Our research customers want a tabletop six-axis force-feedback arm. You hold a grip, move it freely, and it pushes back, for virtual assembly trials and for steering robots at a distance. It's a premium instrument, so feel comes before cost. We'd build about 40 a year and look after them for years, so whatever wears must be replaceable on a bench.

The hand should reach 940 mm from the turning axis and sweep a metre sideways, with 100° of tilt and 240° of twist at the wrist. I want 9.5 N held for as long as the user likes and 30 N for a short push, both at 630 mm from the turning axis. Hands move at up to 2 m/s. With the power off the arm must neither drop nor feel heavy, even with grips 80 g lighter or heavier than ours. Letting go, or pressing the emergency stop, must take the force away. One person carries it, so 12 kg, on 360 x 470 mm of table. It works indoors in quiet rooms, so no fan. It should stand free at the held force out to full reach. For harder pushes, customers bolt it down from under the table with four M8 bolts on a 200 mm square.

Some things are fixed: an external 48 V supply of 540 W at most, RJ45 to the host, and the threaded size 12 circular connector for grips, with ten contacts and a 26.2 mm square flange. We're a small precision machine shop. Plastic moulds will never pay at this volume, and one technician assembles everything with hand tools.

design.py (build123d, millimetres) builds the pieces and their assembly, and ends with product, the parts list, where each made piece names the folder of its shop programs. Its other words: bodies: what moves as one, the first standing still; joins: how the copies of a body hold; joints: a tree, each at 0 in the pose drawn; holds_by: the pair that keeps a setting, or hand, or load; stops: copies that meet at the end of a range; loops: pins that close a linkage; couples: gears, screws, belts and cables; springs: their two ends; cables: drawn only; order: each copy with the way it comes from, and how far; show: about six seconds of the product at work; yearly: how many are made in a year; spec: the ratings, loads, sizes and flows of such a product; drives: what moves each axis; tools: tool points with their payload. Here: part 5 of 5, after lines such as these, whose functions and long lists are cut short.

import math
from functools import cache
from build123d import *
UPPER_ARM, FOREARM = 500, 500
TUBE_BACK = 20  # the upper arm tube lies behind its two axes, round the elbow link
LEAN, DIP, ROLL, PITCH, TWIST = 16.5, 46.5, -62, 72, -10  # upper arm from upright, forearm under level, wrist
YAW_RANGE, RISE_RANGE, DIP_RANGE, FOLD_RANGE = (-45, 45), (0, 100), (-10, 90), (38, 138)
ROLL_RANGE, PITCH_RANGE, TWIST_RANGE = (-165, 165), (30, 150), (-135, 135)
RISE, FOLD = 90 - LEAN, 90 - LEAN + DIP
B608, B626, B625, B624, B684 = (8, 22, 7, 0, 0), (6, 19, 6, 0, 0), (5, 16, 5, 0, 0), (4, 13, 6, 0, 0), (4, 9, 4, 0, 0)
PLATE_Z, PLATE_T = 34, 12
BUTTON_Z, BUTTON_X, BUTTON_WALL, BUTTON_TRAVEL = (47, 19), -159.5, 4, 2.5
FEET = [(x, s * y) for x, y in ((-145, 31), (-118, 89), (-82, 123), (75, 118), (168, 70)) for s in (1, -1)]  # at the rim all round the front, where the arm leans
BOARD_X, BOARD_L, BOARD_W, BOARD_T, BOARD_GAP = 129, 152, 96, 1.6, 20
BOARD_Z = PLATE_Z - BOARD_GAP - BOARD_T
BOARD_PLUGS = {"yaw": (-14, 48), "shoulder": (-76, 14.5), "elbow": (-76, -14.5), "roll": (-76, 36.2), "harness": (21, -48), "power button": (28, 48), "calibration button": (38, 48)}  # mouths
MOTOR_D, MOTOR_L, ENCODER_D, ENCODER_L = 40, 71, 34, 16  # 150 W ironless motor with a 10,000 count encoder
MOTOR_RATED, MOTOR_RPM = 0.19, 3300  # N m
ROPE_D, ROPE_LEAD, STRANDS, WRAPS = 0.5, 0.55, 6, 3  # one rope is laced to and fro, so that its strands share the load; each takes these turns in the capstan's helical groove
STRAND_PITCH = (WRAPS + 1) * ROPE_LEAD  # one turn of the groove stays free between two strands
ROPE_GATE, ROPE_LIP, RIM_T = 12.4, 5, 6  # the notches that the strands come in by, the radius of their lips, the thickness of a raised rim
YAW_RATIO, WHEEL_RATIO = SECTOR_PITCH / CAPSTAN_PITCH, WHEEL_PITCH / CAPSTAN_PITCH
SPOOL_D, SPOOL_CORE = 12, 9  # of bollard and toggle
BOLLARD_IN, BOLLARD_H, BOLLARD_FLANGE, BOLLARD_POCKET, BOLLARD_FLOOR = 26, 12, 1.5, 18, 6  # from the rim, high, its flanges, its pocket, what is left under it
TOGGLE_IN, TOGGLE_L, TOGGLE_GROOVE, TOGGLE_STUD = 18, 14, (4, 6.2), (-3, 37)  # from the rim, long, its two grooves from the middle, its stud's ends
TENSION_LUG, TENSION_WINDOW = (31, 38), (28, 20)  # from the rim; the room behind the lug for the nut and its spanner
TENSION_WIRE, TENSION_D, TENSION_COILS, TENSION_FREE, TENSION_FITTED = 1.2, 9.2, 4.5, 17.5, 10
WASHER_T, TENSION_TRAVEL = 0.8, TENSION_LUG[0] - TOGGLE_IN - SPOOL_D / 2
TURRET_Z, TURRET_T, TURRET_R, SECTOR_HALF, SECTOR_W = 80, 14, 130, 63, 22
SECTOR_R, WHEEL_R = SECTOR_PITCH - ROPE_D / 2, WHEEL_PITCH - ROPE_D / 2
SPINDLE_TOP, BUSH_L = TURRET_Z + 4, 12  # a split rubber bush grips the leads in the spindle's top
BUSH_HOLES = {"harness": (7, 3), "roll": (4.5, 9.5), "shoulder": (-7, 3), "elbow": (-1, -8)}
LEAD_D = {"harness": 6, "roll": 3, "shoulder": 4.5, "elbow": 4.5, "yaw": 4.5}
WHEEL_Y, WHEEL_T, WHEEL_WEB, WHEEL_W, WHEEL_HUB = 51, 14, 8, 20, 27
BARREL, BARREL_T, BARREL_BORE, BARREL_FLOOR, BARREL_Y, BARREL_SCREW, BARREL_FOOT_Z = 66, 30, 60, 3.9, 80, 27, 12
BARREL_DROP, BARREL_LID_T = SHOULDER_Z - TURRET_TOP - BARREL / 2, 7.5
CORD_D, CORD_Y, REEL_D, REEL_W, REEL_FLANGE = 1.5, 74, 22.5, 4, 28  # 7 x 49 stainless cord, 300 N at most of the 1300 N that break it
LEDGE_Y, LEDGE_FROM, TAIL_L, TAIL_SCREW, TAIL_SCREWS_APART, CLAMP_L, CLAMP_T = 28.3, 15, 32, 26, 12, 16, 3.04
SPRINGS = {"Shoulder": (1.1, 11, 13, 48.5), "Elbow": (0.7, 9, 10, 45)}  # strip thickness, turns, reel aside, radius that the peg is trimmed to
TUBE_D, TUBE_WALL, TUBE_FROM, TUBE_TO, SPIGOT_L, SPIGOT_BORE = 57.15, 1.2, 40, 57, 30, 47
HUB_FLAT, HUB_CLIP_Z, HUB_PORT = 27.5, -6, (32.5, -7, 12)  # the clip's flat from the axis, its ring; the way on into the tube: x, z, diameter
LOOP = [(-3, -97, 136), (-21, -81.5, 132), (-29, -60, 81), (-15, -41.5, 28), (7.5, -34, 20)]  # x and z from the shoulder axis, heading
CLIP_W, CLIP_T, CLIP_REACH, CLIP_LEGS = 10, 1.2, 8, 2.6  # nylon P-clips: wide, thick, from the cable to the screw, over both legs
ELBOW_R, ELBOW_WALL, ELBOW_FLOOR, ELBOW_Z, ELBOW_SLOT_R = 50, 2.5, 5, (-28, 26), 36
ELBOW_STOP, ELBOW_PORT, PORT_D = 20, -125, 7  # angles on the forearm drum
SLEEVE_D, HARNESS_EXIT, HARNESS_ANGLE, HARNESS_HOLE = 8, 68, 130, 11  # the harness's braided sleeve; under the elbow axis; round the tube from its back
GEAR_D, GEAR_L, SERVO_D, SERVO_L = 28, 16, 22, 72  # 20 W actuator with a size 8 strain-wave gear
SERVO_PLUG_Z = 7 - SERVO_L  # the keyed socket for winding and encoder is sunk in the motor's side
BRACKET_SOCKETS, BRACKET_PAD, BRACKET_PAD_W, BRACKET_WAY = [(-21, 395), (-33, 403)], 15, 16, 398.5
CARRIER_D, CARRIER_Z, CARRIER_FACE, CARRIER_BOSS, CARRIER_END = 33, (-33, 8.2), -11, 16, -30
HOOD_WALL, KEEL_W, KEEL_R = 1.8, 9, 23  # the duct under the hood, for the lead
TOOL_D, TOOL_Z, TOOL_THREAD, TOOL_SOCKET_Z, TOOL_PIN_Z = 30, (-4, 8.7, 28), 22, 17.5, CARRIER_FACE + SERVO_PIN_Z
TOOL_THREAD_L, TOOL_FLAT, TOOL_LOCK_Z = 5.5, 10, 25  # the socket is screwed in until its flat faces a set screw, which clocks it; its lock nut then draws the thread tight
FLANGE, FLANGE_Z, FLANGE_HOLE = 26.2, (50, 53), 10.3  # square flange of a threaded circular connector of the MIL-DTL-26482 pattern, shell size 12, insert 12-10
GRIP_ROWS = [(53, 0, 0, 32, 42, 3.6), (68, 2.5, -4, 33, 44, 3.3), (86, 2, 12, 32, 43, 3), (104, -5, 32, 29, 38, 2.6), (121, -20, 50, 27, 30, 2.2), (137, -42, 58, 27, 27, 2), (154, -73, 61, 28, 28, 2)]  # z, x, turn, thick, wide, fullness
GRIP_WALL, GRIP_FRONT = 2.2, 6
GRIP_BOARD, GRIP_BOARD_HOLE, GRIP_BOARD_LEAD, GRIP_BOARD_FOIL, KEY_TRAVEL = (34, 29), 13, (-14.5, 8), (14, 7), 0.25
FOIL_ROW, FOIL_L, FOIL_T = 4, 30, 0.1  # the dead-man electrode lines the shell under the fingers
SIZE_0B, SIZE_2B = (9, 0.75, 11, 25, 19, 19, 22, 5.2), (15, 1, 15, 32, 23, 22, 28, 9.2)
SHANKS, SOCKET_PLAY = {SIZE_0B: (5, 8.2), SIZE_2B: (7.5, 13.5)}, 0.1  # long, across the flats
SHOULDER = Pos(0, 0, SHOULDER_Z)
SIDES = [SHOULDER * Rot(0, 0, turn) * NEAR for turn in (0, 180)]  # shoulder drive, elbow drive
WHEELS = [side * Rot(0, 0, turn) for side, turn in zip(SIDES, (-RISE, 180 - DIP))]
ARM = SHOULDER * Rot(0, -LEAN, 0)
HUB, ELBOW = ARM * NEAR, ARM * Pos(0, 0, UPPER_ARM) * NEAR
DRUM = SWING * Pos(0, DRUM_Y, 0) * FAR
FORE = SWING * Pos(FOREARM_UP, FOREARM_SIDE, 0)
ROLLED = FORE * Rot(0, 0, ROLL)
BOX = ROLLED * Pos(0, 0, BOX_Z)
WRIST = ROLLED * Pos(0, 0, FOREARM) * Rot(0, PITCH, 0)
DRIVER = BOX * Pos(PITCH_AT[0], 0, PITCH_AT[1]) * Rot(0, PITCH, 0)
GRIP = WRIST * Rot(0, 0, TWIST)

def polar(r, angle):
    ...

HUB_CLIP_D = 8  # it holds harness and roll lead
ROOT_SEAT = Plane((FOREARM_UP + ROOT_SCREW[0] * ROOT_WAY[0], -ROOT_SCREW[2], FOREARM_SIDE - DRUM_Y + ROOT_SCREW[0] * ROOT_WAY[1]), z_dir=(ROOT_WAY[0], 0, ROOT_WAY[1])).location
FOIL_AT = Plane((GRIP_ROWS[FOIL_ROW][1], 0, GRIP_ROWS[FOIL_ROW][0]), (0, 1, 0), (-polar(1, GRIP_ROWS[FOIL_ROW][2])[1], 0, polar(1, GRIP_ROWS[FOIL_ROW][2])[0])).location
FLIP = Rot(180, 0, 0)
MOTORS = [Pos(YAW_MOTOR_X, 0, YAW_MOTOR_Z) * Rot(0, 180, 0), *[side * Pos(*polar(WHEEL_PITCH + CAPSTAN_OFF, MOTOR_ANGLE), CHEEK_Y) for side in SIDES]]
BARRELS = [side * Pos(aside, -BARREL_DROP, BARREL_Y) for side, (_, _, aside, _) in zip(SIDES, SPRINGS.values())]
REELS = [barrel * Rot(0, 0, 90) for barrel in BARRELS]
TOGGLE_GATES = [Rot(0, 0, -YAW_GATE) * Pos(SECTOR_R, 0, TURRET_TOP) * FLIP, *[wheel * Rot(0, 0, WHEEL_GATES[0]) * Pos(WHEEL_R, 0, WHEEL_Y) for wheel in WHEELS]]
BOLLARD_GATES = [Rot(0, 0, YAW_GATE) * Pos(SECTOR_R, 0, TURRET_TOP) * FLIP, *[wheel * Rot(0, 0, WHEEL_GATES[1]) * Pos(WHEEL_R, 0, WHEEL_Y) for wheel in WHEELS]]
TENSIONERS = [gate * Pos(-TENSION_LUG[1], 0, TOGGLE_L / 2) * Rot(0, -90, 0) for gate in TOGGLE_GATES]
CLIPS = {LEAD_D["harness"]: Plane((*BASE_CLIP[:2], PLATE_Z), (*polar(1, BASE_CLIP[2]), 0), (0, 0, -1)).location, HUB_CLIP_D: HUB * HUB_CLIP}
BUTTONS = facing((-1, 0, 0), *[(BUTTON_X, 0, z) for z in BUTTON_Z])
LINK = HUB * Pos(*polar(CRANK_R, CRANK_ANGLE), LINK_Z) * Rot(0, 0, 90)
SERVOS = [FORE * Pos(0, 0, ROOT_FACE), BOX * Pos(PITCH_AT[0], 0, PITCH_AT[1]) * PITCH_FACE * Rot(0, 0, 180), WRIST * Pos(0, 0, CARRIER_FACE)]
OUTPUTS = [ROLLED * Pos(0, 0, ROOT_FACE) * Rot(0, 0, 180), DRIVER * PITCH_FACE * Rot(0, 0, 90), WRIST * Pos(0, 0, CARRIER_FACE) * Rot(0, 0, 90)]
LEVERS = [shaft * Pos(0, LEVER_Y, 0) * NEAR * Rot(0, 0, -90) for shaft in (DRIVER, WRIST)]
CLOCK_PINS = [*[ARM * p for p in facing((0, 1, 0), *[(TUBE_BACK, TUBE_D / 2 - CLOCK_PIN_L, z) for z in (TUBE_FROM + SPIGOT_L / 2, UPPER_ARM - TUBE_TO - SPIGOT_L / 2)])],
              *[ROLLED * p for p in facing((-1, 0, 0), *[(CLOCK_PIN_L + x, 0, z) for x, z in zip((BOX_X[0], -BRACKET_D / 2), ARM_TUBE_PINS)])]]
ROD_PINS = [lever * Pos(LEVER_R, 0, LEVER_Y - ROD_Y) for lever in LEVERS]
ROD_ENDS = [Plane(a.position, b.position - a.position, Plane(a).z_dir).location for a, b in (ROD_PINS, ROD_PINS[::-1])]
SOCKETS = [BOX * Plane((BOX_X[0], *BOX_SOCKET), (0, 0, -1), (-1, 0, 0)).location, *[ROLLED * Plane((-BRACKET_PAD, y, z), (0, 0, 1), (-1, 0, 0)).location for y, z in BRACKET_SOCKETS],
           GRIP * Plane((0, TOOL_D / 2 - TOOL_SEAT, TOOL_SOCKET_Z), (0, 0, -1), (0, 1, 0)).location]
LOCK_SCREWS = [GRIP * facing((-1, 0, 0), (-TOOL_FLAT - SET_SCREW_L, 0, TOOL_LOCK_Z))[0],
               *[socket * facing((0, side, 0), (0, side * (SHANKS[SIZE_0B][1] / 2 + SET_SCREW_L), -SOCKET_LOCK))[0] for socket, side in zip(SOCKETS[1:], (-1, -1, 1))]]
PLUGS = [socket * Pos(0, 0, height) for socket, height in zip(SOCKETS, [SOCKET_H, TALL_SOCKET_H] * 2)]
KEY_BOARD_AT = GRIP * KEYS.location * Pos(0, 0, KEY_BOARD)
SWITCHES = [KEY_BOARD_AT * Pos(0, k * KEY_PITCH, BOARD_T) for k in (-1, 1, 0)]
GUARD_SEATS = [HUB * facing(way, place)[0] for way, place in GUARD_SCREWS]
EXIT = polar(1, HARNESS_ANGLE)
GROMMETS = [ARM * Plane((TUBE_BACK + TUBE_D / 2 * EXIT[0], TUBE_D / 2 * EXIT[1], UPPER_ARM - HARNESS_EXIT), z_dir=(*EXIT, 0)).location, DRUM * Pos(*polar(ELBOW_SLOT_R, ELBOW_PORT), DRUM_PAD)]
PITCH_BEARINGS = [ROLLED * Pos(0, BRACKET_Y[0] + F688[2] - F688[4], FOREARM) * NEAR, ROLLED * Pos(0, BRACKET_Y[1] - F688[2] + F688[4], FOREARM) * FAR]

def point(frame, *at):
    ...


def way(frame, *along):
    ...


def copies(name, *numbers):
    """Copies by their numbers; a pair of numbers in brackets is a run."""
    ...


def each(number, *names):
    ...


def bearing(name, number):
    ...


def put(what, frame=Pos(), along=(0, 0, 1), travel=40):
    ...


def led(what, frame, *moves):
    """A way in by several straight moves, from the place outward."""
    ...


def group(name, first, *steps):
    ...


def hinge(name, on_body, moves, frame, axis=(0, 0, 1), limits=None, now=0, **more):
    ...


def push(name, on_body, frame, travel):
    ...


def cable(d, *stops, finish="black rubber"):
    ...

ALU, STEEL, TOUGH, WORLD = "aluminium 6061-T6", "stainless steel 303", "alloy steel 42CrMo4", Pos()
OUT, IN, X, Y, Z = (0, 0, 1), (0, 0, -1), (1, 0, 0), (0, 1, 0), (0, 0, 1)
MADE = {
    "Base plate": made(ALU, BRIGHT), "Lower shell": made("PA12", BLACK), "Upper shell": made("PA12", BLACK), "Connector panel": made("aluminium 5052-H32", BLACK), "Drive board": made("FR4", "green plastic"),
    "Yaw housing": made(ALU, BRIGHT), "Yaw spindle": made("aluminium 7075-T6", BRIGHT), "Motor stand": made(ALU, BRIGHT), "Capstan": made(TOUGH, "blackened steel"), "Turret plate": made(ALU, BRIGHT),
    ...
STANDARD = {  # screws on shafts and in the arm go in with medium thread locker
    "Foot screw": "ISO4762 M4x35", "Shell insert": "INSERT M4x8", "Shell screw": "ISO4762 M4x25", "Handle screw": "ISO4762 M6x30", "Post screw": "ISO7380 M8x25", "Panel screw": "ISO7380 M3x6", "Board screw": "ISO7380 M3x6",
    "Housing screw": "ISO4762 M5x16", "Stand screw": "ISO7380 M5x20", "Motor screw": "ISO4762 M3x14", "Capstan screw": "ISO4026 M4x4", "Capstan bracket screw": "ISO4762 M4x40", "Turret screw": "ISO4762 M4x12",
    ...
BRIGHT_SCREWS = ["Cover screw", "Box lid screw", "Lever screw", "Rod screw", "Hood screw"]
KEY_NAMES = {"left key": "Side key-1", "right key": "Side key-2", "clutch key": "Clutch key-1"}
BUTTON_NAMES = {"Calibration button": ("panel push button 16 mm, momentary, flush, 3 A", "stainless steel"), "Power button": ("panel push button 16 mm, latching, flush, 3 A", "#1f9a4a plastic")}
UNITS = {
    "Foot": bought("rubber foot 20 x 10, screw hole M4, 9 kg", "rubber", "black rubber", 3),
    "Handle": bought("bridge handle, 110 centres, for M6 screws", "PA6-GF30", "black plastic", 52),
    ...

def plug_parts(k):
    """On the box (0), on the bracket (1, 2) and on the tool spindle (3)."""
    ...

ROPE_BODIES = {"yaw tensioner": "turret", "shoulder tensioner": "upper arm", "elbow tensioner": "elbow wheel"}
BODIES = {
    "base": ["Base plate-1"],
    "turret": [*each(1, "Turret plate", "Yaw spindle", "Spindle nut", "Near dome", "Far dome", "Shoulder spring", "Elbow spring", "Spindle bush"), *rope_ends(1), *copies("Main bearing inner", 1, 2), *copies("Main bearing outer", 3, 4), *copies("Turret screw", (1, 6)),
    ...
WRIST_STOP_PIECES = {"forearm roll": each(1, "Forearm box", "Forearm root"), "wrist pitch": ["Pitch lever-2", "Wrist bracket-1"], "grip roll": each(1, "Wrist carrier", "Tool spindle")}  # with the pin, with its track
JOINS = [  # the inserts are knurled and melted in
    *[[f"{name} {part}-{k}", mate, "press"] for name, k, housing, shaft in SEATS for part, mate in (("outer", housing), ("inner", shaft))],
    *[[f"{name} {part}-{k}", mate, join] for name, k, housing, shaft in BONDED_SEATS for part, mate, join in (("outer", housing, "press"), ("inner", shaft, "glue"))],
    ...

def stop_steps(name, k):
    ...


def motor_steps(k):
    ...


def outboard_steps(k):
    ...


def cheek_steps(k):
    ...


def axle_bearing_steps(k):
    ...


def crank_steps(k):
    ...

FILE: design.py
def rope_end_steps(k):
    gate, past = TOGGLE_GATES[k - 1], TOGGLE_IN + TOGGLE_STUD[1] - TENSION_LUG[1] + 0.5
    behind = lambda name, far: led(f"Tension {name}-{k}", gate, (-far, 0, 0), (0, 0, 20))
    return [put(f"Bollard-{k}", gate, travel=15), put(f"Bollard screw-{k}", gate, IN, 20), group(f"toggle {k}", f"Rope toggle-{k}", put(f"Tension stud-{k}", gate, (-1, 0, 0), 15)), put(f"@toggle {k}", gate, X, 60),
            behind("spacer", past), behind("spring", past), behind("washer", past - TENSION_FITTED), behind("nut", past - TENSION_FITTED)]


def wheel_steps(k):
    """The trunnion takes its bearing on the bench; a sleeve on the outer ring's flange then presses both into the cheek."""
    frame = WHEELS[k - 1]
    return [group(f"slider {k}", f"Balance slider-{k}", put(f"Balance screw-{k}", frame, X)),
            group(f"wheel {k}", f"Wheel-{k}", put(f"@slider {k}", frame, IN, 15), put(f"Peg bush-{k}", frame, travel=15), put(bearing("Cord sheave", k), frame, travel=15),
                  put(f"Peg screw-{k}", frame), *rope_end_steps(k + 1)),
            group(f"trunnion {k}", f"Trunnion-{k}", put(bearing("Main bearing", k + 2), frame, IN, 30), put(copies("Wheel dowel", 2 * k - 1, 2 * k), frame)), put(f"@trunnion {k}", frame),
            put(f"@wheel {k}", frame), put(copies("Wheel screw", (4 * k - 3, 4 * k)), frame, travel=50), *outboard_steps(k + 1), {"put": [f"Wheel rope-{k}"], "in_place": "wound"}]


def balancer_steps(k):
    frame = BARRELS[k - 1]
    return [group(f"barrel lid {k}", f"Barrel lid-{k}", put(bearing("Pin bearing", k), frame, IN, 15)),
            group(f"balancer {k}", f"Spring barrel-{k}", put(bearing("Small bearing", k), frame, IN, 15), put(f"Spring arbor-{k}", frame, IN, 50), put(f"{list(SPRINGS)[k - 1]} spring-1", frame),
                  put(f"Spring clamp-{k}", frame, Y, 15), put(copies("Spring clamp screw", 2 * k - 1, 2 * k), frame, Y, 15), put(f"@barrel lid {k}", frame, travel=15), put(copies("Barrel lid screw", (3 * k - 2, 3 * k)), frame, travel=15)),
            put(f"@balancer {k}", frame, travel=80), put(copies("Barrel screw", 2 * k - 1, 2 * k), along=IN)]


def lever_steps(k):
    frame = LEVERS[k - 1]
    return [put("@wrist lever" if k == 2 else "Pitch lever-1", frame, travel=15), put(f"Cross pin-{2 * k}", frame, Y, 20), put(f"Lever screw-{k}", frame, (-1, 0, 0), 12)]


ORDER = [
    {"put": ["Base plate-1"]},
    group("yaw bearing", "Yaw housing-1", put(bearing("Main bearing", 1)), put(bearing("Main bearing", 2), along=IN)),
    put("@yaw bearing"), put(copies("Housing screw", (1, 6))), *stop_steps("Yaw", 1), *stop_steps("Yaw", 2), put(copies("Mounting post", (1, 4)), along=IN), put(copies("Post screw", (1, 4))),
    group("elbow link", "Elbow link-1", *[put(bearing("Link bearing", k), LINK, travel=15) for k in (1, 2)], put(copies("Crank pin", 1, 2), LINK, IN, 20), put("Elbow crank-1", LINK), put("Crank screw-1", LINK)),
    group("upper arm", "Shoulder hub-1", *axle_bearing_steps(1), put("Upper arm tube-1", ARM), put("Elbow housing-1", ARM), put(copies("Clocking pin", 1, 2), ARM, Y, 10), put("Harness grommet-1", GROMMETS[0], travel=10),
          *axle_bearing_steps(2), led("@elbow link", HUB, (0, 0, 1.3), (-4.5, 0, 0), (0, -580, 0)), put("Axle-1", HUB, IN, 60), *crank_steps(1),
          put("Hub clip-1", CLIPS[HUB_CLIP_D], travel=15), put("Clip screw-2", CLIPS[HUB_CLIP_D], travel=15), put("Hub guard-1", HUB, travel=70),
          *[put(f"Guard screw-{k}", place) for k, place in enumerate(GUARD_SEATS, 1)], put("Axle-2", ELBOW, IN, 60), put("Elbow crank-2", ELBOW), *crank_steps(2), put("Crank screw-2", ELBOW),
          put("Elbow cover-1", ELBOW, travel=15), put(copies("Cover screw", 1, 2), ELBOW, travel=15)),
    group("turret", "Turret plate-1", put("Yaw spindle-1", along=IN, travel=15), put(copies("Turret screw", (1, 6))), put("Spindle bush-1"), *rope_end_steps(1),
          *cheek_steps(1), *cheek_steps(2), put(copies("Cheek screw", (1, 4)), along=IN), *motor_steps(2), *motor_steps(3),
          put("@upper arm", travel=120), *wheel_steps(1), *wheel_steps(2), *balancer_steps(1), *balancer_steps(2)),
    put("@turret", travel=90), put("Spindle nut-1", along=IN),
    group("yaw drive", "Motor stand-1", *motor_steps(1), *outboard_steps(1)),
    put("@yaw drive", along=X, travel=90), put(copies("Stand screw", 1, 2), along=IN), {"put": ["Yaw rope-1"], "in_place": "wound"},
    group("upper shell", "Upper shell-1", put(copies("Shell insert", (1, 4)), along=IN, travel=15)),
    led("@upper shell", WORLD, (0, 0, 280), (-140, 0, 440)),
    *[led(f"{name}-1", WORLD, (0, 0, 138), (0, side * 170, 0)) for name, side in (("Near dome", -1), ("Far dome", 1))], put(copies("Dome screw", (1, 4)), travel=200),
    put("Base clip-1", along=IN), put("Clip screw-1", along=IN),
    put(copies("Board standoff", (1, 6)), along=IN), group("drive board", "Drive board-1", put(each(1, "Supply socket", "Host socket", "Stop socket"), travel=10)), put("@drive board", along=IN), put(copies("Board screw", (1, 6)), along=IN),
    group("lower shell", "Lower shell-1", *[step for name in BUTTON_NAMES for step in (put(each(1, name, name + " cap"), along=(-1, 0, 0)), put(f"{name} nut-1", along=X))]),
    put("@lower shell", along=IN, travel=70), put(copies("Shell screw", (1, 4)), along=IN, travel=60), put(copies("Foot", (1, len(FEET))), along=IN), put(copies("Foot screw", (1, len(FEET))), along=IN, travel=50),
    put("Connector panel-1", along=X, travel=10), put(copies("Panel screw", 1, 2), along=X, travel=15), put("Handle-1", along=X), put(copies("Handle screw", 1, 2), along=X, travel=70),
    group("drum", "Forearm drum-1", *stop_steps("Elbow", 1), put(copies("Drum dowel", 1, 2), DRUM, IN, 15), put("Lead grommet-1", DRUM)), put("@drum", DRUM), put(copies("Drum screw", (1, 4)), DRUM, travel=50),
    group("root", "Forearm root-1", put(each(1, "Wrist actuator", "Actuator output"), FORE, IN), put(copies("Actuator screw", (1, 4)), FORE, travel=105),
          group("roll shaft", "Roll shaft-1", put("Box dowel-1", FORE, travel=10), put(bearing("Root bearing", 1), FORE, IN, 95), put(bearing("Roll bearing", 1), FORE, IN, 20)),
          put("@roll shaft", FORE, travel=100), put("Cross pin-1", OUTPUTS[0], Y, 25)),
    put("@root", FORE, travel=110), put("Root screw-1", DRUM * ROOT_SEAT, travel=30), put("Elbow cover-2", DRUM, travel=15), put(copies("Cover screw", 3, 4), DRUM, travel=15),
    group("box", "Forearm box-1", put("Wrist stop pin-1", BOX, IN, 10)), put("@box", BOX, travel=15), led("Box screw-1", BOX, (0, 0, 18), (40, 0, 0)), put(plug_parts(0), SOCKETS[0], travel=15), put("Harness socket nut-1", SOCKETS[0], IN),
    led(each(2, "Wrist actuator", "Actuator output"), BOX, (0, 14.5, 0), (40, 0, 0)), put(copies("Actuator screw", (5, 8)), SERVOS[1], travel=15), *lever_steps(1),
    put("Box lid-1", BOX, X, 15), put(copies("Box lid screw", (1, 3)), BOX, X, 15),
    group("bracket", "Wrist bracket-1", put("Forearm tube-1", BOX, IN), put("Clocking pin-4", CLOCK_PINS[3], travel=10), put("Wire bush-1", BOX, Y, 32), put("Bracket plug-1", BOX, Y, 12), put(copies("Socket bush", 1, 2), SOCKETS[1], travel=15),
          put(plug_parts(2), SOCKETS[2], travel=15), put(plug_parts(1), SOCKETS[1], travel=15), put(copies("Socket lock screw", 2, 3), LOCK_SCREWS[1], travel=20),
          *[put(bearing("Small bearing", k + 3), frame, travel=12) for k, frame in enumerate(PITCH_BEARINGS)]),
    put("@bracket", BOX), put("Clocking pin-3", CLOCK_PINS[2], travel=10),

    group("spindle", "Tool spindle-1", put(each(1, "Tool socket", "Tool socket nut", "Ring nut"), GRIP, travel=15), put("Socket lock screw-1", LOCK_SCREWS[0], travel=10),
          put(plug_parts(3), SOCKETS[3], travel=15), put("Socket lock screw-4", LOCK_SCREWS[3], travel=10)),
    group("wrist", "Wrist carrier-1", put("Pitch shaft-1", WRIST, (0, -1, 0), 25), put("Pitch shaft pin-1", WRIST, travel=20), put(each(3, "Wrist actuator", "Actuator output"), WRIST, IN, 45),
          put(copies("Actuator screw", (9, 12)), WRIST, travel=30), put(bearing("Grip bearing", 1), WRIST, travel=12), put("Wrist stop pin-3", WRIST, travel=10), put("@spindle", WRIST, travel=20), put("Cross pin-3", WRIST, X, 25),
          put("Motor hood-1", WRIST, IN, 65), put("Hood screw-1", WRIST, X, 12)),
    put("@wrist", WRIST, Y), put("Pitch shim-1", LEVERS[1], travel=15), group("wrist lever", "Pitch lever-2", put("Wrist stop pin-2", LEVERS[1], IN, 10)), *lever_steps(2),
    group("rod", "Pitch rod-1", *[step for k, end in enumerate(ROD_ENDS, 1) for step in (put(f"Rod end-{k}", end, (-1, 0, 0), 15), *[put(bearing("Rod bearing", n), end, travel=12) for n in (2 * k - 1, 2 * k)])]),
    put(copies("Rod spacer", 1, 2), ROD_ENDS[0], travel=10), put("@rod", ROD_ENDS[0], travel=15), put(copies("Rod screw", 1, 2), ROD_ENDS[0], travel=20),
    group("grip board", "Grip board-1", *[put(each(k, "Key switch", "Switch button"), KEY_BOARD_AT, travel=10) for k in (1, 2, 3)]),
    group("grip", "Grip-1", {"put": ["Grip electrode-1"], "in_place": "opened"}, put(copies("Grip insert", (1, 4)), GRIP, IN, 10), put("Tool plug-1", GRIP, IN, 15), put(copies("Flange screw", (1, 4)), GRIP, IN, 25), put("@grip board", KEY_BOARD_AT, travel=25),
          put(copies("Grip board screw", 1, 2), KEY_BOARD_AT, travel=25), put([*copies("Side key", 1, 2), "Clutch key-1"], KEY_BOARD_AT, travel=20), put("Grip lid-1", KEY_BOARD_AT, travel=20),
          put(copies("Grip lid screw", 1, 2), GRIP, X, 20)),
    put("@grip", GRIP, travel=25),
]


def board_plug(name):
    """The mouth of a socket at the drive board's edge."""
    x, y = BOARD_PLUGS[name]
    return "base", WORLD, (BOARD_X + x, y, PLUG_Z), (-1, 0, 0) if x == -BOARD_L / 2 else (0, y, 0)


def rise(name, y):
    """Under the spindle nut, up the hollow spindle and through its bush."""
    return [("base", WORLD, (18, y, 9), (-1, 0, 0)), ("base", WORLD, (-4, y, 31), Z), *[("turret", WORLD, (*BUSH_HOLES[name], z), Z) for z in (SPINDLE_TOP - BUSH_L, SPINDLE_TOP + 2)]]


def hub_way(side):
    """The free loop, then through the clip and the hub into the tube; `side` is the place in the clip's ring."""
    loop = [("turret" if k < 3 else "upper arm", SHOULDER, (x, side - HUB_CLIP_Z, z), (polar(1, turn)[0], 0, polar(1, turn)[1])) for k, (x, z, turn) in enumerate(LOOP)]
    clip = [("upper arm", CLIPS[HUB_CLIP_D], (side, y, HUB_CLIP_D / 2 + CLIP_T), Y) for y in (-CLIP_W / 2, CLIP_W / 2)]
    return [*loop, *clip, *[("upper arm", HUB, (HUB_PORT[0], y, HUB_CLIP_Z - side), Y) for y in (-5, TUBE_FROM)]]


def rope_tail(body, spool_body, gate, radius, side, inward, rim_z, spool_z):
    wall, lip, core = side * (ROPE_GATE - ROPE_D) / 2, ROPE_LIP + ROPE_D / 2, (SPOOL_CORE + ROPE_D) / 2
    drop = radius - math.sqrt(radius**2 - (abs(wall) + lip) ** 2)
    over = [((ROPE_D / 2 - drop, wall + side * lip, rim_z), (0, -side, 0)), ((-ROPE_LIP - drop, wall, rim_z), (-1, 0, 0))]
    bight = [((-inward, side * core, spool_z), (-1, 0, 0)), ((-inward - core, 0, spool_z), (0, -side, 0)), ((-inward, -side * core, spool_z), X)]
    back = [(at, tuple(-v for v in heading)) for at, heading in reversed(over)]
    return cable(ROPE_D, *[(holder, gate, at, heading) for holder, run in ((body, over), (spool_body, bight), (body, back)) for at, heading in run], finish="steel")


def rope_tails():
    tails, half, groove = [], (STRANDS - 1) * STRAND_PITCH / 2, sum(TOGGLE_GROOVE) / 2
    for (tensioner, body), toggle, bollard, radius, wide in zip(ROPE_BODIES.items(), TOGGLE_GATES, BOLLARD_GATES, (SECTOR_R, WHEEL_R, WHEEL_R), (SECTOR_W, WHEEL_W, WHEEL_W)):
        for s in (1, -1):
            tails.append(rope_tail(body, tensioner, toggle, radius, -1, TOGGLE_IN, TOGGLE_L / 2 + s * half, TOGGLE_L / 2 + s * groove))
            tails.append(rope_tail(body, body, bollard, radius, 1, BOLLARD_IN, wide - TOGGLE_L / 2 + s * half, BOLLARD_FLOOR + BOLLARD_H / 2 + s * (BOLLARD_H / 2 - BOLLARD_FLANGE - ROPE_D)))
    return tails


def reel_ratio(radius, start, end):
    """The reel's mean turn for one degree of its wheel, whose peg goes from one angle to the other."""
    cord = [math.dist(polar(radius, angle), (0, -BARREL_DROP)) for angle in (start, end)]
    return round((cord[0] - cord[1]) / ((REEL_D + CORD_D) / 2) / math.radians(abs(end - start)), 1)


def balance_cord(k, name, body):
    """From the reel to the peg, where a crimped eye lies round the sheave."""
    _, _, aside, radius = SPRINGS[name]
    reel, peg, pitch = Vector(aside, -BARREL_DROP, CORD_Y), Vector(*polar(radius, (-RISE, 180 - DIP)[k]), CORD_Y), (REEL_D + CORD_D) / 2
    along = (peg - reel).normalized().rotate(Axis.Z, -math.degrees(math.asin(pitch / (peg - reel).length)))
    left, eye = Vector(-along.Y, along.X), B624[1] / 2 - 1 + 0.75 * CORD_D
    loop = [(peg - along * 2.5 * eye, along), (peg + left * eye, along), (peg + along * eye, -left), (peg - left * eye, -along), (peg - along * 2.5 * eye, -along)]
    return cable(CORD_D, (f"{name.lower()} reel", SIDES[k], tuple(reel + left * pitch), tuple(along)), *[(body, SIDES[k], tuple(at), tuple(heading)) for at, heading in loop], finish="steel")


def boot_end(size):
    *_, elbow, arm, long, _ = size
    return arm + long, 0, elbow


PLUG_Z = BOARD_Z + BOARD_T + 4
BACK_0B, BACK_2B = -SHANKS[SIZE_0B][0], -SHANKS[SIZE_2B][0]
ELBOW_LOOP = [("upper arm", ARM, (TUBE_BACK + 21 * EXIT[0], 21 * EXIT[1], UPPER_ARM - HARNESS_EXIT), (*EXIT, 0)), ("upper arm", GROMMETS[0], (0, 0, 1.5), OUT), ("upper arm", ARM, (-27, 66, 432), (-0.4, 0.9, 0.1)),
              ("forearm", FORE, (-43, 88, 62), (0.2, 1, 0)), ("forearm", FORE, (-19, 117, 71), (1, 0, 0.4)), ("forearm", FORE, (4, 88, 85), (0.1, -1, 0.2)), ("forearm", FORE, (7, 58, 103), (0.1, -0.6, 0.8)),
              ("rolled forearm", PLUGS[0], boot_end(SIZE_2B), (-1, 0, 0))]
BOOT_END, SERVO_SOCKET = boot_end(SIZE_0B), (4.5 - SERVO_D / 2, 0, SERVO_PLUG_Z)
MOTOR_SOCKET = (0, MOTOR_D / 2 + 3, 12 - MOTOR_L - ENCODER_L)
# Supply: an external unit gives 48 V, 11 A (540 W) at the rear terminal. On the drive board it passes a fuse, and then feeds
#   - the motor rail, 48 V, through a relay and two transistors in series. The relay's coil runs through the rear stop chain and the power button. The transistors charge the rail
#     gently and cut it before the contact opens, or when the dead-man lets go; either alone stops all six drives, and the processor reads coil, contact and rail, and so sees one fail;
#   - through a 1 A fuse and a diode that blocks a reversed supply, a step-down converter, 12 V, 1 A, for the gate drivers; from that 5 V, 1 A for the encoders and the grip, which stay live,
#     and 3.3 V, 0.3 A for processor and Ethernet;
#   - from behind that diode, through a 250 mA fuse, the stop chain.
# Each motor has a four-quadrant bridge, good for its peak current, with a two-way shunt in the motor's own line.
# Each encoder sends on two screened twisted pairs to terminated RS-422 receivers that bear 65 V; the screens have their own contacts.
# Yaw, shoulder and elbow motors (1.4 A, 5.5 A peak) and their encoders: bridges 1 to 3 and counters 1 to 3, by one lead each.
# Roll actuator (0.5 A, 1.5 A peak) and its encoder: bridge 4, by its own lead up the arm and through the elbow.
# Pitch and grip actuators, their encoders, the three keys and the dead-man sensor: bridges 5 and 6 and the inputs, by the high-flex harness to the
#   forearm box, on through the forearm tube to the two sockets of the bracket, and from there by two loops to the grip actuator and the tool connector.
#   The dead-man's line is pulled down and filtered on the drive board: unplugged or broken, it reads as let go.
# Calibration and power buttons: two leads to the board. On calibration each axis is brought to an end stop, where its counter is set.
# A suppressor diode takes what a hand feeds back. There are no brakes and no fan.
# Leads are drawn through from the far end with their crimp contacts bare, and the keyed housings are clicked on at the board; they unlatch for a change.
# The harness is held by a clip under the base plate, the spindle's bush, a clip on the hub and its grommet. It twists in the spindle for the yaw, has a free loop for the shoulder,
# and hangs outside, in a braided sleeve, in a loop that is long enough for elbow and roll.
CABLES = [
    cable(LEAD_D["yaw"], board_plug("yaw"), ("base", WORLD, (103, 66, PLUG_Z), (-1, 0.3, 0)), ("base", WORLD, (86, 70, PLATE_Z + 4), Z), ("base", WORLD, (108, 66, 58), X), ("base", WORLD, (152, 52, 68), (1, -0.3, 0.7)),
          ("base", WORLD, (168, 38, 100), (0, -0.3, 1)), ("base", MOTORS[0], (0, MOTOR_SOCKET[1] + 2, -30), IN), ("base", MOTORS[0], MOTOR_SOCKET, IN)),
    cable(LEAD_D["shoulder"], board_plug("shoulder"), *rise("shoulder", 5), ("turret", WORLD, (-20, -10, 112), (-0.5, -0.5, 0.7)), ("turret", MOTORS[1], (22, 24, -22), (-1, 0.5, -0.5)),
          ("turret", MOTORS[1], (0, MOTOR_SOCKET[1], -55), IN), ("turret", MOTORS[1], MOTOR_SOCKET, IN)),
    cable(LEAD_D["elbow"], board_plug("elbow"), *rise("elbow", -8.5), ("turret", WORLD, (12, -12, 114), (0.7, -0.1, 0.7)), ("turret", MOTORS[2], (20, 22, -50), (-1, 0.3, -0.1)), ("turret", MOTORS[2], MOTOR_SOCKET, IN)),
    cable(LEAD_D["harness"], board_plug("harness"), ("base", WORLD, (126, -72, PLUG_Z), (-1, 0, 0)), *[("base", CLIPS[LEAD_D["harness"]], (0, y, LEAD_D["harness"] / 2 + CLIP_T), Y) for y in (-CLIP_W / 2, CLIP_W / 2)],
          ("base", WORLD, (36, -22, 13), (0.1, 1, -0.4)), *rise("harness", -1.5), *hub_way(-1.3), ("upper arm", ARM, (26, 5, 200), Z), ("upper arm", ARM, (TUBE_BACK + 2 * EXIT[0], 2 * EXIT[1], UPPER_ARM - HARNESS_EXIT - 20), Z), *ELBOW_LOOP),
    cable(SLEEVE_D, *ELBOW_LOOP),
    cable(LEAD_D["roll"], board_plug("roll"), *rise("roll", 10), *hub_way(3), ("upper arm", ARM, (28, 15, 200), Z), ("upper arm", ELBOW, (24, -70, -16), Y), ("upper arm", ELBOW, (22, -44, -17), (0, 1, 0)),
          ("upper arm", ELBOW, (0, -33, -12), (-1, 0.1, 0)), ("forearm", DRUM, (*polar(ELBOW_SLOT_R, ELBOW_PORT), -4), Z), ("forearm", DRUM, (*polar(ELBOW_SLOT_R, ELBOW_PORT), 7), Z),
          ("forearm", DRUM, (-16, -8, 20), (0.2, 1, 0)), ("forearm", DRUM, (-12, 16, 18), Y), ("forearm", SERVOS[0], SERVO_SOCKET, X)),
    cable(2, ("rolled forearm", SOCKETS[0], (2, 0, BACK_2B), IN), ("rolled forearm", BOX, (4, 33, 38), (0.5, 0, -1)), ("rolled forearm", BOX, (16, 26, 27), (0, -1, -1)), ("rolled forearm", SERVOS[1], SERVO_SOCKET, X)),
    *[cable(2, ("rolled forearm", SOCKETS[0], (-1, 1.1 * s, BACK_2B), IN), ("rolled forearm", BOX, (2 + s * 1.1, 17, 36), (0, -1, 0)), ("rolled forearm", BOX, (s * 1.1, 0, 46), Z),
            ("rolled forearm", ROLLED, (s * 1.1, 0, BRACKET_WAY - 8), Z), ("rolled forearm", ROLLED, (s * 1.1, -8, BRACKET_WAY), (0, -1, 0)), ("rolled forearm", ROLLED, (s * 1.1, y + 7, BRACKET_WAY), (0, -1, 0)),
            ("rolled forearm", socket, (0, 0, BACK_0B), Z)) for s, socket, (y, _) in zip((-1, 1), SOCKETS[1:], BRACKET_SOCKETS)],
    cable(4.5, ("rolled forearm", PLUGS[1], BOOT_END, X), ("rolled forearm", ROLLED, (-46, -27, 500), Z), ("wrist", WRIST, (-54, -16, -26), (-0.2, 0.6, 0.8)), ("wrist", WRIST, (-38, -2, -12), (1, 0.2, 0)),
          ("wrist", WRIST, (4.2 - KEEL_R, 0, CARRIER_Z[0]), IN), ("wrist", WRIST, (4.2 - KEEL_R, 0, CARRIER_FACE + SERVO_PLUG_Z + 12), IN), ("wrist", SERVOS[2], SERVO_SOCKET, X)),
    cable(4.5, ("rolled forearm", PLUGS[2], BOOT_END, X), ("rolled forearm", ROLLED, (-38, -48, 508), (0, 0, 1)), ("rolled forearm", ROLLED, (-30, -14, 556), Y), ("wrist", ROLLED, (-52, 22, 530), (-0.6, 0.4, -0.7)),
          ("wrist", ROLLED, (-56, 36, 492), (0.5, 0.25, -0.8)), ("grip", PLUGS[3], BOOT_END, (-1, 0, 0))),
    cable(1.5, ("grip", SOCKETS[3], (0, 0, BACK_0B), IN), *[("grip", GRIP, at, heading) for at, heading in (((-5.5, -1, 14), (-0.2, -1, -0.1)), ((0, -6.5, 13.5), X), ((5.5, -1, 13.5), Y), ((2, 2, 17), (-1, 0, 1)))],
          ("grip", GRIP, (0, 0, TOOL_Z[2] - TOOL_THREAD_L), Z)),
    cable(1, ("grip", KEY_BOARD_AT, (*GRIP_BOARD_FOIL, 0), IN), ("grip", GRIP * FOIL_AT, (0, GRIP_ROWS[FOIL_ROW][3] / 2 - GRIP_WALL - 0.4, -5), (0, 1, 1))),
    *[cable(1.6, ("grip", GRIP, (-3, y, FLANGE_Z[1] + 4), Z), ("grip", KEY_BOARD_AT, (-GRIP_BOARD[0] / 2 - 4, GRIP_BOARD_LEAD[1] + y, -5), X),
            ("grip", KEY_BOARD_AT, (GRIP_BOARD_LEAD[0], GRIP_BOARD_LEAD[1] + y, 0), Z)) for y in (-0.9, 0.9)],  # supply pair and signals
    *[cable(3, board_plug(name.lower()), ("base", WORLD, (BOARD_X + BOARD_PLUGS[name.lower()][0] - 12, 58, z), (-1, 0, 0.2)), ("base", WORLD, (60, 58, z + 1), (-1, 0, 0)), ("base", WORLD, (-10, 52, z - 6), (-1, -0.2, 0)),
            ("base", WORLD, (-85, 4, z - 6), (-1, -0.2, 0)), ("base", button, (0, 0, -33), OUT)) for name, button, z in zip(BUTTON_NAMES, BUTTONS, (27, 23))],
    balance_cord(0, "Shoulder", "upper arm"), balance_cord(1, "Elbow", "elbow wheel"), *rope_tails(),
]
MOTOR_SPEED = 6 * MOTOR_RPM
product = {
    "name": "Six-axis haptic force feedback arm",
    "yearly": 40,
    "pieces": {**{name: {"folder": name.lower().replace(" ", "_"), **piece} for name, piece in MADE.items()}, **{name: {"bought": size} for name, size in STANDARD.items()},
               **{name: {"bought": STANDARD[name], "finish": "stainless steel"} for name in BRIGHT_SCREWS}, **UNITS},
    "bodies": BODIES,
    "joins": JOINS,
    "joints": [
        hinge("yaw", "base", "turret", SHOULDER, limits=YAW_RANGE),
        hinge("shoulder", "turret", "upper arm", ARM, Y, RISE_RANGE, RISE, after={"elbow wheel": FOLD_RANGE[0] - DIP}),
        hinge("elbow", "upper arm", "forearm", ELBOW, Z, FOLD_RANGE, FOLD, after={"shoulder": FOLD_RANGE[0] - DIP_RANGE[0] - RISE}),
        hinge("forearm roll", "forearm", "rolled forearm", FORE, Z, ROLL_RANGE, ROLL),
        hinge("wrist pitch", "rolled forearm", "wrist", WRIST, Y, PITCH_RANGE, PITCH),
        hinge("grip roll", "wrist", "grip", GRIP, Z, TWIST_RANGE, TWIST),
        hinge("elbow wheel", "turret", "elbow wheel", HUB, Z, DIP_RANGE, DIP, after={"shoulder": FOLD_RANGE[0] - DIP_RANGE[0] - RISE}),  # through the link it sets the forearm's dip, whatever the shoulder does
        hinge("elbow link", "elbow wheel", "elbow link", LINK),
        hinge("pitch lever", "rolled forearm", "pitch lever", DRIVER, Y),
        hinge("pitch rod", "pitch lever", "pitch rod", ROD_PINS[0]),
        *[hinge(f"{name} rotor", body, f"{name} rotor", motor) for name, body, motor in zip(("yaw", "shoulder", "elbow"), ("base", "turret", "turret"), MOTORS)],
        *[hinge(f"{name} reel", "turret", f"{name} reel", barrel) for name, barrel in zip(("shoulder", "elbow"), BARRELS)],
        *[{**push(name, body, seat * FLIP, TENSION_TRAVEL), "holds_by": "load"} for (name, body), seat in zip(ROPE_BODIES.items(), TENSIONERS)],  # the rope's pull holds it on its spacer
        *[push(name, "grip", switch, KEY_TRAVEL) for name, switch in zip(KEY_NAMES, SWITCHES)],
        *[push(name.lower(), "base", button, BUTTON_TRAVEL) for name, button in zip(BUTTON_NAMES, BUTTONS)],
    ],
    "stops": [
        *[{"joint": "yaw", "at": end, "between": ["Turret plate-1", buffer]} for end, buffer in zip(YAW_RANGE, copies("Yaw buffer", 2, 1))],
        *[{"joint": "shoulder", "at": end - RISE, "between": ["Wheel-1", "Wheel buffer-1"]} for end in RISE_RANGE],
        *[{"joint": "elbow wheel", "at": end - DIP, "between": ["Wheel-2", "Wheel buffer-2"]} for end in DIP_RANGE],
        *[{"joint": "elbow", "at": end - FOLD, "between": ["Elbow housing-1", "Elbow buffer-1"]} for end in FOLD_RANGE],
        *[{"joint": joint, "at": end - now, "between": [f"Wrist stop pin-{k}", WRIST_STOP_PIECES[joint][1]]}
          for k, (joint, ends, now) in enumerate(zip(WRIST_STOP_PIECES, (ROLL_RANGE, PITCH_RANGE, TWIST_RANGE), (ROLL, PITCH, TWIST)), 1) for end in ends],
    ],
    "loops": [
        {"between": ["elbow link", "forearm"], "at": point(LINK, UPPER_ARM, 0, 0), "axis": way(LINK)},
        {"between": ["pitch rod", "wrist"], "at": point(ROD_PINS[1]), "axis": way(ROD_PINS[1])},
    ],
    "couples": [
        {"follows": "yaw rotor", "drive": "yaw", "between": ["Capstan-1", "Turret plate-1"], "belt": "Yaw rope-1", "crossed": True},
        {"follows": "shoulder rotor", "drive": "shoulder", "between": ["Capstan-2", "Wheel-1"], "belt": "Wheel rope-1", "crossed": True},
        {"follows": "elbow rotor", "drive": "elbow wheel", "between": ["Capstan-3", "Wheel-2"], "belt": "Wheel rope-2", "crossed": True},
        {"follows": "shoulder reel", "drive": "shoulder", "ratio": reel_ratio(SPRINGS["Shoulder"][3], *[-end for end in RISE_RANGE]), "cable": True},  # a cord to a peg: the ratios change with the angle
        {"follows": "elbow reel", "drive": "elbow wheel", "ratio": reel_ratio(SPRINGS["Elbow"][3], *[180 - end for end in DIP_RANGE]), "cable": True},
    ],
    "springs": [{"copy": f"{name} spring-1", "from": ["turret", point(reel, LEDGE_Y + SPRINGS[name][0] / 2, TAIL_SCREW, BARREL_T / 2)], "to": [f"{name.lower()} reel", point(reel, -4, 0, BARREL_T / 2)]} for name, reel in zip(SPRINGS, REELS)]
    + [{"copy": f"Tension spring-{k}", "from": [body, point(seat)], "to": [name, point(seat, 0, 0, TENSION_FITTED)]} for k, ((name, body), seat) in enumerate(zip(ROPE_BODIES.items(), TENSIONERS), 1)],
    "drives": [
        {"joint": "yaw", "by": each(1, "Motor", "Motor rotor"), "rated": round(MOTOR_RATED * YAW_RATIO, 1), "peak": 21, "speed": round(MOTOR_SPEED / YAW_RATIO, -1)},
        {"joint": "shoulder", "by": each(2, "Motor", "Motor rotor"), "rated": round(MOTOR_RATED * WHEEL_RATIO, 1), "peak": 17, "speed": round(MOTOR_SPEED / WHEEL_RATIO, -1)},
        {"joint": "elbow wheel", "by": each(3, "Motor", "Motor rotor"), "rated": round(MOTOR_RATED * WHEEL_RATIO, 1), "peak": 17, "speed": round(MOTOR_SPEED / WHEEL_RATIO, -1)},
        *[{"joint": joint, "by": each(k, "Wrist actuator", "Actuator output"), "rated": 1, "peak": 3.1, "speed": 500} for k, joint in enumerate(("forearm roll", "wrist pitch", "grip roll"), 1)],
    ],
    "tools": [{"on": "Grip-1", "at": point(GRIP, 0, 0, 90), "payload_kg": 0.97}],
    "cables": CABLES,
    "order": ORDER,
    "show": [
        {"move": {"shoulder": -22, "elbow wheel": -20, "forearm roll": 62, "wrist pitch": -15}, "seconds": 1.2},
        {"move": {"yaw": 35, "forearm roll": 110, "grip roll": 70}, "seconds": 1.1},
        {"move": {"yaw": -35, "shoulder": 5, "elbow wheel": -40, "forearm roll": 20, "wrist pitch": 25, "grip roll": -60}, "seconds": 1.7},
        {"move": {"yaw": -10, "shoulder": -12, "elbow wheel": 2, "forearm roll": 62, "wrist pitch": 5, "grip roll": 10}, "seconds": 1},
        {"move": {"yaw": 0, "shoulder": 0, "elbow wheel": 0, "forearm roll": 0, "wrist pitch": 0, "grip roll": 0}, "seconds": 1},
    ],
    "spec": {"grams": 12000, "volts": 48, "watts": 540, "mates": [[post, "M8"] for post in copies("Mounting post", (1, 4))]},
}
